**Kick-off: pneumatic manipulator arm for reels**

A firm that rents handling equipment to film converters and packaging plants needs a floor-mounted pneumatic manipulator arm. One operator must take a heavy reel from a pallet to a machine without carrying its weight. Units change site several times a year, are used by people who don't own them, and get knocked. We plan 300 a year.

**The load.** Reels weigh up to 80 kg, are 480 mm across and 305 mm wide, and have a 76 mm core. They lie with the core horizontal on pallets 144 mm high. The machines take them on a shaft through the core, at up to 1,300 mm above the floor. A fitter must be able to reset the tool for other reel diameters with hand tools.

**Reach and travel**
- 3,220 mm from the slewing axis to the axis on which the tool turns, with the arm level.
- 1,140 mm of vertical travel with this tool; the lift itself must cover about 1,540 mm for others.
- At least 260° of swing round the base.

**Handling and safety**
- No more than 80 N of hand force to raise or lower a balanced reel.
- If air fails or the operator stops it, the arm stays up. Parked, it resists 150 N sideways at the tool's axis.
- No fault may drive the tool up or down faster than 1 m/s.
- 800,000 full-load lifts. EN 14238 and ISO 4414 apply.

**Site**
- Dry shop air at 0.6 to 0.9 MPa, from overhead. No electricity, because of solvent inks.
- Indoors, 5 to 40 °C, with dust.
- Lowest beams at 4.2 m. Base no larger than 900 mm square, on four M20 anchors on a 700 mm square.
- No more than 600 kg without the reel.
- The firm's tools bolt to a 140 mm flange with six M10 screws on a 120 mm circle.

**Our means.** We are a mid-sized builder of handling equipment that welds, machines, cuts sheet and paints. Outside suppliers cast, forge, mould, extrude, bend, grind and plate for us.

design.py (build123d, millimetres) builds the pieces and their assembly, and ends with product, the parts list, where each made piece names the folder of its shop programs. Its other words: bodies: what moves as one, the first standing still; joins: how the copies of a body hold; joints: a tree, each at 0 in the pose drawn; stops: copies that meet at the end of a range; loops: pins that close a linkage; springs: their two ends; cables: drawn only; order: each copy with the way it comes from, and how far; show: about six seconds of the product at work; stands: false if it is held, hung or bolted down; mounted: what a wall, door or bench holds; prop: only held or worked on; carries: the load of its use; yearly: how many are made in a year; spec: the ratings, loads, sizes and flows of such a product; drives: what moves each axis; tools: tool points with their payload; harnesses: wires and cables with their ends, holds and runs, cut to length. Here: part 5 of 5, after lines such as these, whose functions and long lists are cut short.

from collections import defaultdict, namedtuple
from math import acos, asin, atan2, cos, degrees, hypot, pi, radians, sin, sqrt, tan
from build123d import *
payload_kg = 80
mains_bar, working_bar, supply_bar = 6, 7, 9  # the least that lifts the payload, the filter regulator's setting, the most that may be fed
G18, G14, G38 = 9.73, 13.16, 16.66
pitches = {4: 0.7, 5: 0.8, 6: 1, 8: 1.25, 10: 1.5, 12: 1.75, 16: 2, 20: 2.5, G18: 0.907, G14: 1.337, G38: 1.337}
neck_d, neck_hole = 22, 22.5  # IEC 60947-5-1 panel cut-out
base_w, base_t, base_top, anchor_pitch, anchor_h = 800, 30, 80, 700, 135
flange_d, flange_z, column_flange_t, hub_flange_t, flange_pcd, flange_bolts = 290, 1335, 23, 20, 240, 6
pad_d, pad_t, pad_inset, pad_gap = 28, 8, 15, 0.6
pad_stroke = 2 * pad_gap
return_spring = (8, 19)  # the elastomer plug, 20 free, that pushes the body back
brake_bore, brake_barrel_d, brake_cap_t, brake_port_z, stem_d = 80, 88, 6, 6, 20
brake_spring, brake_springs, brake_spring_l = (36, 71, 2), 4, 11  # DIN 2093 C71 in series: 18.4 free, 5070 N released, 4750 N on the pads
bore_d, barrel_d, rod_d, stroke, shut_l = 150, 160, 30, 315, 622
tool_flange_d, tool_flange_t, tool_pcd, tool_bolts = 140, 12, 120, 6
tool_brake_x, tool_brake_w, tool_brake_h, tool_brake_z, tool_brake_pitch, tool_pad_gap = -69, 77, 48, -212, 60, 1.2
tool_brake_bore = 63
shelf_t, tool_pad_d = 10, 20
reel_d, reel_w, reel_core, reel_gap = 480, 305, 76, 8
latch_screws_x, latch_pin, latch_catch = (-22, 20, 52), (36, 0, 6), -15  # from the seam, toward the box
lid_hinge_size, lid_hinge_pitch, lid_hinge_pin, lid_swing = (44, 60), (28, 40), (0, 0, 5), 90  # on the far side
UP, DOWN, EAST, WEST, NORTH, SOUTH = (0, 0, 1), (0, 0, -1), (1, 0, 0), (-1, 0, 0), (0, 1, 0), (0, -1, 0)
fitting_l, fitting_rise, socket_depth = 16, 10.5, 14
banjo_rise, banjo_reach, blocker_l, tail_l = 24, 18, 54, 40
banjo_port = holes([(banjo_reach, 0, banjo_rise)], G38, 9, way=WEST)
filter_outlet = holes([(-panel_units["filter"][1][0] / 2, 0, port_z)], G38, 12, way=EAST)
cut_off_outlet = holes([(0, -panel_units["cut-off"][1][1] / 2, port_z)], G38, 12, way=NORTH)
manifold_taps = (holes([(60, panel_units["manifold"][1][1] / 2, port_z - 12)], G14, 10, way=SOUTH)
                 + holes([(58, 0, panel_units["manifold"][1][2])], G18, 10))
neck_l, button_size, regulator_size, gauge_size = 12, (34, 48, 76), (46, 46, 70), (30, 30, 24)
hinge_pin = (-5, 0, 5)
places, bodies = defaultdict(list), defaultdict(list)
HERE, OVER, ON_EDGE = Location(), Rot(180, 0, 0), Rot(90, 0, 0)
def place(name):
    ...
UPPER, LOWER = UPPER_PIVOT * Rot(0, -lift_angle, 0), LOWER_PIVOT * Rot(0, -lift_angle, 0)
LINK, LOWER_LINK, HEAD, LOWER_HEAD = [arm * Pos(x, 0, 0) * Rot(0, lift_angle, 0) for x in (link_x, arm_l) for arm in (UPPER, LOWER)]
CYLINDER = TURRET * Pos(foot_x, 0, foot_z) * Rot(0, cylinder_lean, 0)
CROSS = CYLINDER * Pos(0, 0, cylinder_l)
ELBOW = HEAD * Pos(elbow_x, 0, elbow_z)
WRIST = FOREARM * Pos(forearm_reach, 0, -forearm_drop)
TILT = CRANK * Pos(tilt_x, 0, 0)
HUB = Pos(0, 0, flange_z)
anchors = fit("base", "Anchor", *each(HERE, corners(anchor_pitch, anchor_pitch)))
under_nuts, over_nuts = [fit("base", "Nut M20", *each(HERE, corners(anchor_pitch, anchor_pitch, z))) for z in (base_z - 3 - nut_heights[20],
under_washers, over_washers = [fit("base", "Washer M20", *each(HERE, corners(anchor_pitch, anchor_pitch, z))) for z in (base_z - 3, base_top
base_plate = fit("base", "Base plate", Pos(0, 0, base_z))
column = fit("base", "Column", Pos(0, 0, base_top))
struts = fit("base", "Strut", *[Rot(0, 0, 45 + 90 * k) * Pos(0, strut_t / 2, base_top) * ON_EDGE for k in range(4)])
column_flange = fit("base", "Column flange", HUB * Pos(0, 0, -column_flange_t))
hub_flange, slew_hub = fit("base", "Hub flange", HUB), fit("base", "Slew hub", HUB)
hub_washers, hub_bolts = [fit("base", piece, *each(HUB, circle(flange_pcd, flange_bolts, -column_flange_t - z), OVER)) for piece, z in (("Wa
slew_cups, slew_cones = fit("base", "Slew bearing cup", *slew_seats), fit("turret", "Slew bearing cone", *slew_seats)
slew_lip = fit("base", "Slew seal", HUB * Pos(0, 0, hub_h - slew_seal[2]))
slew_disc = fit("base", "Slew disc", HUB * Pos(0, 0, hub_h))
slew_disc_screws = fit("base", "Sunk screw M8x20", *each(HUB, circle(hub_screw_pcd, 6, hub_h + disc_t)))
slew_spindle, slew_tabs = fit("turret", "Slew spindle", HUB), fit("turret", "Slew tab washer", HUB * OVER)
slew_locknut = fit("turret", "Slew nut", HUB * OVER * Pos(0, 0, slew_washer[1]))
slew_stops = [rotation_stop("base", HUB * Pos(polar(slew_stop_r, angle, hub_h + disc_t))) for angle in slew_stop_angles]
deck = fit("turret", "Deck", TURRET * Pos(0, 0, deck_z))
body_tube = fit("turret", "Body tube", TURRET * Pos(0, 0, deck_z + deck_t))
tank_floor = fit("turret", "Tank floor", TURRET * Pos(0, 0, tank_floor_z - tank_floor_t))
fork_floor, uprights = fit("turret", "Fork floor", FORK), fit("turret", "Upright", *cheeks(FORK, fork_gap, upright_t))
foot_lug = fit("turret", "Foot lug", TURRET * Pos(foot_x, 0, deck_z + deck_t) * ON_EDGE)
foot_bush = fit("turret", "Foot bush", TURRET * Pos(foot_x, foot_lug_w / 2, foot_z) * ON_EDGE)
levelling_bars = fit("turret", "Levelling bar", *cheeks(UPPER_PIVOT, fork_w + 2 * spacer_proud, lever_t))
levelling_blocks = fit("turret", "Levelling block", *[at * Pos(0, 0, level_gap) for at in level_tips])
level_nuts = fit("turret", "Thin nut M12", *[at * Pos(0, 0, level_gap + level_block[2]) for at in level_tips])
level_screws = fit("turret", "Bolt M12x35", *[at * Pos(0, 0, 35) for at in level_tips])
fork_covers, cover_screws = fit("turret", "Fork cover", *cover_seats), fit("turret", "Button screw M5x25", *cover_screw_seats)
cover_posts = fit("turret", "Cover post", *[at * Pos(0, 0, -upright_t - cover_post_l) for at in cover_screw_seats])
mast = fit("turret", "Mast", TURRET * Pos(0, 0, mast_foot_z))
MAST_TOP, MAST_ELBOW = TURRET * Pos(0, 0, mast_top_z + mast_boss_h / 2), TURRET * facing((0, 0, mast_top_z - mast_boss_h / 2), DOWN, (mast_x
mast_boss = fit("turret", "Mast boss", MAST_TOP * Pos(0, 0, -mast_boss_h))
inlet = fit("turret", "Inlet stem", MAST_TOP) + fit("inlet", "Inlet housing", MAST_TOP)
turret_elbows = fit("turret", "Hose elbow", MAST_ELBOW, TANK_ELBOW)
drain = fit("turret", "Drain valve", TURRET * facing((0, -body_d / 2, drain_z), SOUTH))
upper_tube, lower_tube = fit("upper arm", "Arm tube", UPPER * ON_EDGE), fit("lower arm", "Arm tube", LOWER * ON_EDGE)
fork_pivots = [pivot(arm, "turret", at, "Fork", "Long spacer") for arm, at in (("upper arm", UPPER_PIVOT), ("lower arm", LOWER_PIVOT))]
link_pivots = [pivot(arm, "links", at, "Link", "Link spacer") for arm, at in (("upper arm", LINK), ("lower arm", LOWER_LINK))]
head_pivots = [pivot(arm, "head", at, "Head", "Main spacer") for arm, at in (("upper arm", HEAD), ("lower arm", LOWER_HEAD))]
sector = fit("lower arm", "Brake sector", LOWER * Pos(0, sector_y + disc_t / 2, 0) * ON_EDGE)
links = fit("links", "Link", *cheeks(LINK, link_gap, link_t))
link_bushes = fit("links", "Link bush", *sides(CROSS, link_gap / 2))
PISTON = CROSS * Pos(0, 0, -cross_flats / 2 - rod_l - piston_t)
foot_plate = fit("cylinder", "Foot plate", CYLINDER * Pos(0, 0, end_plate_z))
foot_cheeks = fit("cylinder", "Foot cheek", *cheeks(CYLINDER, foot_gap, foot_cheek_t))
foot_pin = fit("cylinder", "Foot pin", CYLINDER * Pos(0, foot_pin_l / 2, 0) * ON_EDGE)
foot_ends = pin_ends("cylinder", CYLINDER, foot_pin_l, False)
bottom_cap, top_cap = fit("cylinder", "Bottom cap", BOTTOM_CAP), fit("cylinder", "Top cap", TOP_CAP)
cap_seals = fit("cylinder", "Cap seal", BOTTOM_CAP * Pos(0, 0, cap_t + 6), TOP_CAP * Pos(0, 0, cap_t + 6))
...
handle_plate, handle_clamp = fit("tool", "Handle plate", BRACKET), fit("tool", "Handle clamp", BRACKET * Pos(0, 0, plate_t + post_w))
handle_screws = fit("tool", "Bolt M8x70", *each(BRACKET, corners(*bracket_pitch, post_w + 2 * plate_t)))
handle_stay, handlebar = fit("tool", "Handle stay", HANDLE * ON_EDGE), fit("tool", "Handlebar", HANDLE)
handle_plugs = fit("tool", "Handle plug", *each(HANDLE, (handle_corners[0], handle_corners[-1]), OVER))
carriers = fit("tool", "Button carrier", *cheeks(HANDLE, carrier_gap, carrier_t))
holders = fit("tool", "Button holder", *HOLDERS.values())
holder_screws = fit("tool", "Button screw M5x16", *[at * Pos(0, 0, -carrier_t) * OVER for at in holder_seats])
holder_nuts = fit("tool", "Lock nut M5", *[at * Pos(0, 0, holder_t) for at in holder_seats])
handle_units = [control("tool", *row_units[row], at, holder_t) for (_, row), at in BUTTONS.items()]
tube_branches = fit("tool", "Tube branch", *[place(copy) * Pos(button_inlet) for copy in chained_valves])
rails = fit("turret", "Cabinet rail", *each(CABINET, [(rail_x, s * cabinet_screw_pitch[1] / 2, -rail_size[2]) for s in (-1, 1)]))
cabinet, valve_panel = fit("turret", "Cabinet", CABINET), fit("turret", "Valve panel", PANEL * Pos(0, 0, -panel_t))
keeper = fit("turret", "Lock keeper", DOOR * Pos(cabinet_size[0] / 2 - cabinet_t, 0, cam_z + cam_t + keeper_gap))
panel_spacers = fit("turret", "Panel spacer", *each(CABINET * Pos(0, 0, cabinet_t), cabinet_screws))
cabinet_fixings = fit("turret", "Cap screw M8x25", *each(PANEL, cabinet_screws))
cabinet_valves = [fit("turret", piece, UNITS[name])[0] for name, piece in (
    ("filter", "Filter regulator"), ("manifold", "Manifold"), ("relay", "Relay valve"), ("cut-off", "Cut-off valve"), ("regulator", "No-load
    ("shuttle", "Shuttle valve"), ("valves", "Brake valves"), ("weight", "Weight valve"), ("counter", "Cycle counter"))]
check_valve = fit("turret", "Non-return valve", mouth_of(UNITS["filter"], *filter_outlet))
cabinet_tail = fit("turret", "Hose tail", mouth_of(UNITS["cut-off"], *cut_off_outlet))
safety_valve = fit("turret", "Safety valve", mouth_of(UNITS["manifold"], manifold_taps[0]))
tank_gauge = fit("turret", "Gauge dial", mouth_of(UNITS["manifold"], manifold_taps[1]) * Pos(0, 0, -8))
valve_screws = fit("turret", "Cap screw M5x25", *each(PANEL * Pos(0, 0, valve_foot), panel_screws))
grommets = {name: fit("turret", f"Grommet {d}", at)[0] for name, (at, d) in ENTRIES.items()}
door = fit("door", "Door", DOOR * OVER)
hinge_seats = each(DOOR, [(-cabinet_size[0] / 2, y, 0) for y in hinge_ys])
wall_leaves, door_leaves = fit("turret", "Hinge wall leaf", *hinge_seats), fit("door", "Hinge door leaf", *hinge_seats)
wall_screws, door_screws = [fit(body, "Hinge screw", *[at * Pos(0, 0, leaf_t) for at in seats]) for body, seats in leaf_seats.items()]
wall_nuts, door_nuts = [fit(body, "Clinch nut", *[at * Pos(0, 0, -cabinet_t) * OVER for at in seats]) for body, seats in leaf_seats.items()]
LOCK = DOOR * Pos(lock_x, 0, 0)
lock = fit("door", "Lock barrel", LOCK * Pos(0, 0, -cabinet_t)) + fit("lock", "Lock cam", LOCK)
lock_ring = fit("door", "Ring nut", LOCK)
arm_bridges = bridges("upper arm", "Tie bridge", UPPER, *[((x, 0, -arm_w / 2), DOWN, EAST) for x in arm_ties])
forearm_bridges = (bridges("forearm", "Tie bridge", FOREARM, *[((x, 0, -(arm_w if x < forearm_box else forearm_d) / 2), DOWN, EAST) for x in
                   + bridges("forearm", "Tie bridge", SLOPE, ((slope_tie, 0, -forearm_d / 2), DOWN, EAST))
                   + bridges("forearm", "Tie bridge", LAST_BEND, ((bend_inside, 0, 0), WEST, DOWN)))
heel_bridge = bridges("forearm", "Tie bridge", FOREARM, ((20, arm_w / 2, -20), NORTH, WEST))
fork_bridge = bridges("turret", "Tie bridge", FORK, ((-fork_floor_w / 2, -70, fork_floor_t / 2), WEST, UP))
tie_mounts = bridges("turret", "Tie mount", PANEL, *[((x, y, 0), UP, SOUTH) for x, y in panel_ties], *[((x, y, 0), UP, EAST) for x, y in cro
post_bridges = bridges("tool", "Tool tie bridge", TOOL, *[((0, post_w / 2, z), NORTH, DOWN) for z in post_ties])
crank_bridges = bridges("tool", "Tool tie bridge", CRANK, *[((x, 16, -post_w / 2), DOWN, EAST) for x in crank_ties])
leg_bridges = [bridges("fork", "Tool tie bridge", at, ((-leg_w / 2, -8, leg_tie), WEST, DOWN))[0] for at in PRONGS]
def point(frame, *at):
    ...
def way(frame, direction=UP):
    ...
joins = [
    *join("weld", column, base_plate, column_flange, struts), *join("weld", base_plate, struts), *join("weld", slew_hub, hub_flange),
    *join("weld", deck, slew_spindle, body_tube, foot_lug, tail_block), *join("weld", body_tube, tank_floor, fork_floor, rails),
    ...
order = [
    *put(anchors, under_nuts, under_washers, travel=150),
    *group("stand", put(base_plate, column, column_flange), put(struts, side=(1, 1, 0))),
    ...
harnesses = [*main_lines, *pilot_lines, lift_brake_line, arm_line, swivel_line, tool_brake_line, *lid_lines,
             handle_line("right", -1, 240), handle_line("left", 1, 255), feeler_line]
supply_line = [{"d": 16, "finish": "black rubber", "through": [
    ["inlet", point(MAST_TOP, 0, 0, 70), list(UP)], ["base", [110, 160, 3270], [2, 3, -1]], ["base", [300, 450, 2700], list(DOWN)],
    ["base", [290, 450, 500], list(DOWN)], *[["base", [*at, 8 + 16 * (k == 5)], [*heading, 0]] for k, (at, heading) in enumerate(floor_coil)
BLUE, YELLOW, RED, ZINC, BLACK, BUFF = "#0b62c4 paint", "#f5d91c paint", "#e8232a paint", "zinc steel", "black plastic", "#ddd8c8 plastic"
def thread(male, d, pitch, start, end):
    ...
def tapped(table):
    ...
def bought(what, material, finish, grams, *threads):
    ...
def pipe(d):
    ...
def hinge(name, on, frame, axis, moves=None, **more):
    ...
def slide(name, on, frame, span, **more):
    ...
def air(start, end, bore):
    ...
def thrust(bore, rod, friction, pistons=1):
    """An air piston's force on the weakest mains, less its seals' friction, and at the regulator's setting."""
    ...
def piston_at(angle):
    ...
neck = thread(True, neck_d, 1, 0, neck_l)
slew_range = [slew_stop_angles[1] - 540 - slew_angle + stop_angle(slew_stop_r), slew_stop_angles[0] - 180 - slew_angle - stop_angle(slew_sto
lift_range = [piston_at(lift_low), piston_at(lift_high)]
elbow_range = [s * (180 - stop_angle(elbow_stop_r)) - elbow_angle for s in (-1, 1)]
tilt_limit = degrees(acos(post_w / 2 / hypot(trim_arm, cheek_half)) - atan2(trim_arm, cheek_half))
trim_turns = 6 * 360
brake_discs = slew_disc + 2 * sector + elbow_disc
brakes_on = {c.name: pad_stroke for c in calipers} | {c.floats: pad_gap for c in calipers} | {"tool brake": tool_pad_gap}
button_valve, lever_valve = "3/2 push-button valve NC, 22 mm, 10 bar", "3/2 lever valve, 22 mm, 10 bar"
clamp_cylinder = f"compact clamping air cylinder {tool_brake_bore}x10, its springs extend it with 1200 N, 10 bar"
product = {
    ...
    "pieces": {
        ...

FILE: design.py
        "Tool brake pad": bought("friction pad 20x8, brake lining of friction 0.4", "phenolic laminate", "dark grey plastic", 5),
        "Brake spring": bought(f"stack of {brake_springs} disc springs DIN 2093 C71, 18.4 free, 5070 N as fitted", "spring steel", "blackened steel", 185),
        "Return spring": bought("polyurethane spring 8x20, 90 Shore A, 60 N as fitted", "TPU", BUFF, 1.2),
        "Stroke buffer": bought("polyurethane buffer 80x50, 80 Shore A", "TPU", BUFF, 260),
        "Travel buffer": bought("polyurethane buffer 32x20, 90 Shore A", "TPU", BUFF, 17),
        "Stop sleeve": bought("polyurethane buffer 30x21, 90 Shore A", "TPU", BUFF, 12),
        "Buffer washer": bought("large washer 13x37x3", "steel", ZINC, 22),
        "Anchor": bought("floor anchor stud M20 with flange", "steel", ZINC, 480, thread(True, 20, 2.5, anchor_h, 18)),  # it goes on, bonded 170 into the floor
        "Tool brake cylinder": bought(clamp_cylinder, "aluminium", "aluminium", 560),
        "Tool brake rod": bought(clamp_cylinder, "steel", "chrome", 160),
        "Inlet stem": bought("air swivel G3/8, one passage, 10 bar", "steel", "blackened steel", 110, thread(True, G38, pitches[G38], 0, -12)),
        "Inlet housing": bought("air swivel G3/8, one passage, 10 bar", "aluminium", "#a81820 paint", 130),
        "Hose elbow": bought("swivel elbow G3/8 for 12 mm hose", "brass", "nickel", 70, pipe(G38)),
        "Tube fitting": bought("push-in fitting M5 for 4 mm tube", "brass", "nickel", 5, thread(True, 5, pitches[5], 0, -4)),
        "Tube elbow": bought("push-in swivel elbow M5 for 4 mm tube", "brass", "nickel", 8, thread(True, 5, pitches[5], 0, -4)),
        "Tube branch": bought("plug-in Y branch for 4 mm tube", "PA6", BLACK, 4),
        "Hose tail": bought("swivel hose tail G3/8 with crimp ferrule", "brass", "nickel", 55, pipe(G38)),
        "Blocking valve": bought("air-piloted 2/2 blocking valve G3/8, normally closed, with a bleed screw, 10 bar", "brass", "nickel", 170, pipe(G38), *tapped(banjo_port)),
        "Exhaust throttle": bought("one-way throttle G3/8, metering out", "brass", "nickel", 95, pipe(G38), *tapped(banjo_port)),
        "Safety valve": bought(f"safety valve G1/4, set to {supply_bar} bar", "brass", "brass", 60, pipe(G14)),
        "Drain valve": bought("drain valve G1/4", "brass", "nickel", 30, pipe(G14)),
        "Silencer": bought("silencer G3/8", "HDPE", "white plastic", 14, pipe(G38)),
        "Non-return valve": bought("non-return valve G3/8, 10 bar", "brass", "nickel", 90, pipe(G38)),
        "Filter regulator": bought("filter regulator, 1/2 size, 10 bar, with 50 mm gauge", "aluminium", "grey plastic", 750, *tapped(filter_outlet)),
        "Manifold": bought("air manifold G3/8 with lockable 3/2 shut-off and dump valve", "aluminium", "aluminium", 560, *tapped(manifold_taps)),
        "Relay valve": bought("piloted relay valve G1/2 with silencer, 10 bar", "aluminium", "aluminium", 650),
        "Cut-off valve": bought("two-way excess-flow valve with 2 mm bleed, flanged, 10 bar", "aluminium", "aluminium", 280, *tapped(cut_off_outlet)),
        "No-load regulator": bought("precision regulator G1/4, 0 to 6 bar", "aluminium", "dark grey paint", 320),
        "Shuttle valve": bought("shuttle valve on a base that also branches its load inlet", "aluminium", "aluminium", 60),
        "Brake valves": bought("two air-piloted 3/2 valves NC in series, a one-way throttle and a sequence valve, on a base", "aluminium", "#2a5caa plastic", 360),
        "Weight valve": bought("adjustable pressure threshold valve 3/2 NO, 1 to 8 bar", "aluminium", "aluminium", 70),
        "Cycle counter": bought("pneumatic counter, eight digits", "ABS", BLACK, 80),
        "Logic block": bought("air logic base with two-hand, AND, OR, NOT and memory elements", "aluminium", "#2a5caa plastic", 480),
        "Load regulator": bought("precision load regulator, 0 to 7 bar", "aluminium", "dark grey paint", 300, neck),
        "Preselector knob": bought("preselector knob with two movable stops", "aluminium", "aluminium", 90),
        "Stop valve": bought("3/2 latching stop valve NO, 22 mm, 10 bar", "PA6", BLACK, 90, neck),
        "Stop button": bought("mushroom head 40 mm", "PA6", "#e8232a plastic", 15),
        "Gauge": bought("bulkhead socket G1/8 for a gauge", "brass", BLACK, 50, neck, thread(False, G18, pitches[G18], neck_l, 3)),
        "Gauge dial": bought("pressure gauge 40 mm, G1/8, 0 to 10 bar", "steel", "chrome", 25, thread(True, G18, pitches[G18], 0, neck_l + 1)),
        "Indicator": bought("pneumatic indicator, 22 mm", "PA6", BLACK, 25, neck),
        "Indicator lens": bought("pneumatic indicator, 22 mm", "PC", "#20a040 plastic", 4),
        "Button valve": bought(button_valve, "PA6", "#35363a plastic", 85, neck),
        "Grip button": bought(button_valve, "PA6", BLACK, 4),
        "Release button": bought(button_valve, "PA6", "#e8232a plastic", 4),
        "Lever valve": bought(lever_valve, "PA6", "#35363a plastic", 95, neck),
        "Lever": bought(lever_valve, "PA6", BLACK, 4),
        "Ring nut": bought("front ring nut M22x1", "brass", "chrome", 12, thread(False, neck_d, 1, 0, 5)),
        "Feeler valve": bought("3/2 limit valve with paddle lever", "aluminium", "#e8232a paint", 90),
        "Feeler lever": bought("3/2 limit valve with paddle lever", "PA6", "#f0e4c8 plastic", 15),
        "Hinge wall leaf": bought("corner hinge 30", "zinc", "black paint", 35),
        "Hinge door leaf": bought("corner hinge 30", "zinc", "black paint", 28),
        "Lock barrel": bought("quarter-turn cabinet lock", "zinc", "chrome", 45, thread(True, neck_d, 1, 0, 8)),
        "Lock cam": bought("quarter-turn cabinet lock", "steel", ZINC, 60),
        "Latch base": bought("toggle latch, 76 long", "steel", "chrome", 18),
        "Latch lever": bought("toggle latch, 76 long", "steel", "chrome", 10),
        "Latch keeper": bought("keeper for a toggle latch", "steel", "chrome", 6),
        "Hinge box leaf": bought("butt hinge 44x60 with a stop at 90 degrees", "steel", "chrome", 35),
        "Hinge lid leaf": bought("butt hinge 44x60 with a stop at 90 degrees", "steel", "chrome", 28),
        "Panel spacer": bought("spacer sleeve 8.4x16x8", "steel", ZINC, 9),
        **{f"Grommet {d}": bought(f"rubber grommet for a {d} mm hole", "rubber EPDM", "black rubber", d / 10) for d in (12, 16, 20, 25)},
        **{f"Box grommet {d}": bought(f"rubber grommet for a {d} mm hole in a thick wall", "rubber EPDM", "black rubber", d / 8) for d in (12, 20)},
        "Tie mount": bought("self-adhesive tie mount 25x25", "PA6", "white plastic", 1.5),
        "Warning plate": bought("self-adhesive warning plate 300x60x1, printed: keep out of the arm's swing", "aluminium", "#f4f4f0 paint", 49),
        "Bar plug": bought("ribbed plug for 50 square tube", "LDPE", "#35363a plastic", 16),
        "Handle plug": bought("ribbed plug for 25 tube", "LDPE", "#e8232a plastic", 4),
        "Reel": bought("reel of film 480 x 305 on a 76 core", "PP", "#ecebe6 plastic", 50000) | {"prop": True},
    },
    "bodies": dict(bodies),
    "joins": joins,
    "joints": [
        hinge("slew", "base", HUB, UP, "turret", range=slew_range, holds_by="hand"),  # endless with its two stops taken out
        hinge("lift", "turret", UPPER, SOUTH, "upper arm"),  # this and the next four go only as far as the piston takes them, lift_low to lift_high
        hinge("lower arm", "turret", LOWER, SOUTH),
        hinge("links", "upper arm", LINK, SOUTH),
        hinge("head", "upper arm", HEAD, SOUTH),
        hinge("cylinder", "turret", CYLINDER, SOUTH),
        slide("piston", "cylinder", CROSS, lift_range),
        hinge("elbow", "head", ELBOW, UP, "forearm", range=elbow_range, holds_by="hand"),
        hinge("swivel", "forearm", WRIST, UP, "tool", holds_by="hand"),
        hinge("tilt", "tool", TILT, SOUTH, "fork", range=[-tilt_limit, tilt_limit], after=dict.fromkeys(trim_names, trim_turns), holds_by=[trim_screws[1], *trim_anvil]),
        *[hinge(name, "fork", at, UP, range=[0, trim_turns], pitch=pitches[10]) | {"type": "screw"} for name, at in zip(trim_names, TRIMS)],
        *[slide(c.floats, c.on, c.frame, [0, pad_gap]) for c in calipers],
        *[slide(c.name, c.floats, c.frame * OVER, [0, pad_stroke], after={c.floats: pad_gap}) for c in calipers],
        slide("tool brake", "tool", TOOL_BRAKE, [0, tool_pad_gap]),
        hinge("inlet", "turret", MAST_TOP, UP),  # the shop's hose holds it still as the turret turns
        hinge("door", "turret", hinge_seats[0] * Pos(hinge_pin), SOUTH, range=[0, 180], after={"lock": 90}, holds_by="hand"),
        hinge("lock", "door", LOCK, UP, range=[0, 90], holds_by=lock),  # the wave spring in its barrel
        hinge("lid", "tool", LID_HINGE * Pos(lid_hinge_pin), NORTH, range=[0, lid_swing], after={"latch": 30}, holds_by="hand"),
        hinge("latch", "tool", LATCH * Pos(latch_pin), NORTH, range=[0, 30], holds_by=latch),  # it snaps over centre
    ],
    "loops": [{"between": between, "at": point(frame), "axis": way(frame, SOUTH)}
              for between, frame in ((["head", "lower arm"], LOWER_HEAD), (["links", "lower arm"], LOWER_LINK), (["piston", "links"], CROSS))],
    "stops": [
        *[{"joint": "slew", "at": at, "between": slew_brake.body + stop.sleeve} for at, stop in zip(slew_range, slew_stops[::-1])],
        {"joint": "piston", "at": lift_range[0], "between": down_stop[0] + top_plate},
        {"joint": "piston", "at": lift_range[1], "between": piston_buffer + top_cap},
        *[{"joint": "elbow", "at": at, "between": elbow_brake.body + elbow_stop.sleeve} for at in elbow_range],
        *[{"joint": c.floats, "at": 0, "between": c.body + c.screws[:1]} for c in calipers],
        *[{"joint": c.floats, "at": pad_gap, "between": [*c.fixed_pad, disc]} for c, disc in zip(calipers, brake_discs)],
        *[{"joint": c.name, "at": 0, "between": c.pistons[1:] + c.cap} for c in calipers],
        *[{"joint": c.name, "at": pad_stroke, "between": [*c.pad, disc]} for c, disc in zip(calipers, brake_discs)],
        {"joint": "tool brake", "at": tool_pad_gap, "between": tool_pad + tool_disc},
        {"joint": "lid", "at": lid_swing, "between": lid_hinge[1:] + valve_box},
    ],
    "springs": [
        *[{"copy": c.spring[0], "from": [c.floats, point(place(*c.cap))], "to": [c.name, point(place(*c.spring))]} for c in calipers],
        *[{"copy": c.plug[0], "from": [c.floats, point(place(*c.plug))], "to": [c.on, point(place(*c.plug), 0, 0, return_spring[1])]} for c in calipers],
    ],
    # The 150 bore gives 10.6 kN at 6 bar and 12.4 kN at 7; its lip seal and wiper take 160 N, which is 33 N at the handlebar.
    # The arm floats at about 3.4 bar empty and 5.6 bar with the payload, within 30 N over the whole travel; the hand speeds it up, and turns slew, elbow and swivel.
    # All brakes are put on by springs, and 5.5 bar frees them. They hold 570 N m on the slew (175 N at the tool) and 380 on the elbow (250 N),
    # and stop the reel at under 0.2 g, so that it stays on its prongs. The lift's two hold 1290 N m, against the payload's 1050.
    # The rotation stops are safety limits, not for routine work: stop, disc and horn bear the loaded arm at 0.8 m/s, 17 kN.
    "drives": [
        {"joint": "piston", "by": barrel + piston, **thrust(bore_d, 0, 160), "speed": 100},
        *[{"joint": c.name, "by": [c.barrels[0], c.pistons[0]], **thrust(brake_bore, stem_d, 110, len(c.pistons)), "speed": 20} for c in calipers],
        {"joint": "tool brake", "by": tool_brake, **thrust(tool_brake_bore, tool_pad_d, 50), "speed": 20},
    ],
    "tools": [{"on": prongs[0], "at": point(REEL, 0, 0, reel_w / 2), "payload_kg": payload_kg}],
    "carries": [{"on": prongs, "newtons": round(payload_kg * 9.81)}],
    "harnesses": harnesses,
    "cables": supply_line,
    "order": order,
    "show": [
        {"move": {"piston": piston_at(26)}, "seconds": 1.2},
        {"move": {"slew": -70, "elbow": 100, "swivel": -90}, "seconds": 2.6},
        {"move": {"piston": piston_at(-10)}, "seconds": 1.9},
        {"move": brakes_on, "seconds": 0.3},
    ],
    "stands": False,
    "mounted": anchors,
    "spec": {
        "grams": 455000,
        "loads": [{"in": name, "bar": supply_bar} for name in barrel + body_tube],
        "flows": [
            air(point(place(*cylinder_tail), 0, 0, tail_l - 2), point(PISTON, 0, 0, -20), 8),
            *[air(point(place(into), 0, 0, fitting_l - 1), point(place(out), fitting_l - 1, 0, fitting_rise), 2)
              for into, out in zip(housing_fittings, shaft_elbows)],
        ],
        "mates": [[*hub_flange, f"PCD {flange_pcd}"], [*tool_flange, f"PCD {tool_pcd}"]],
    },
}
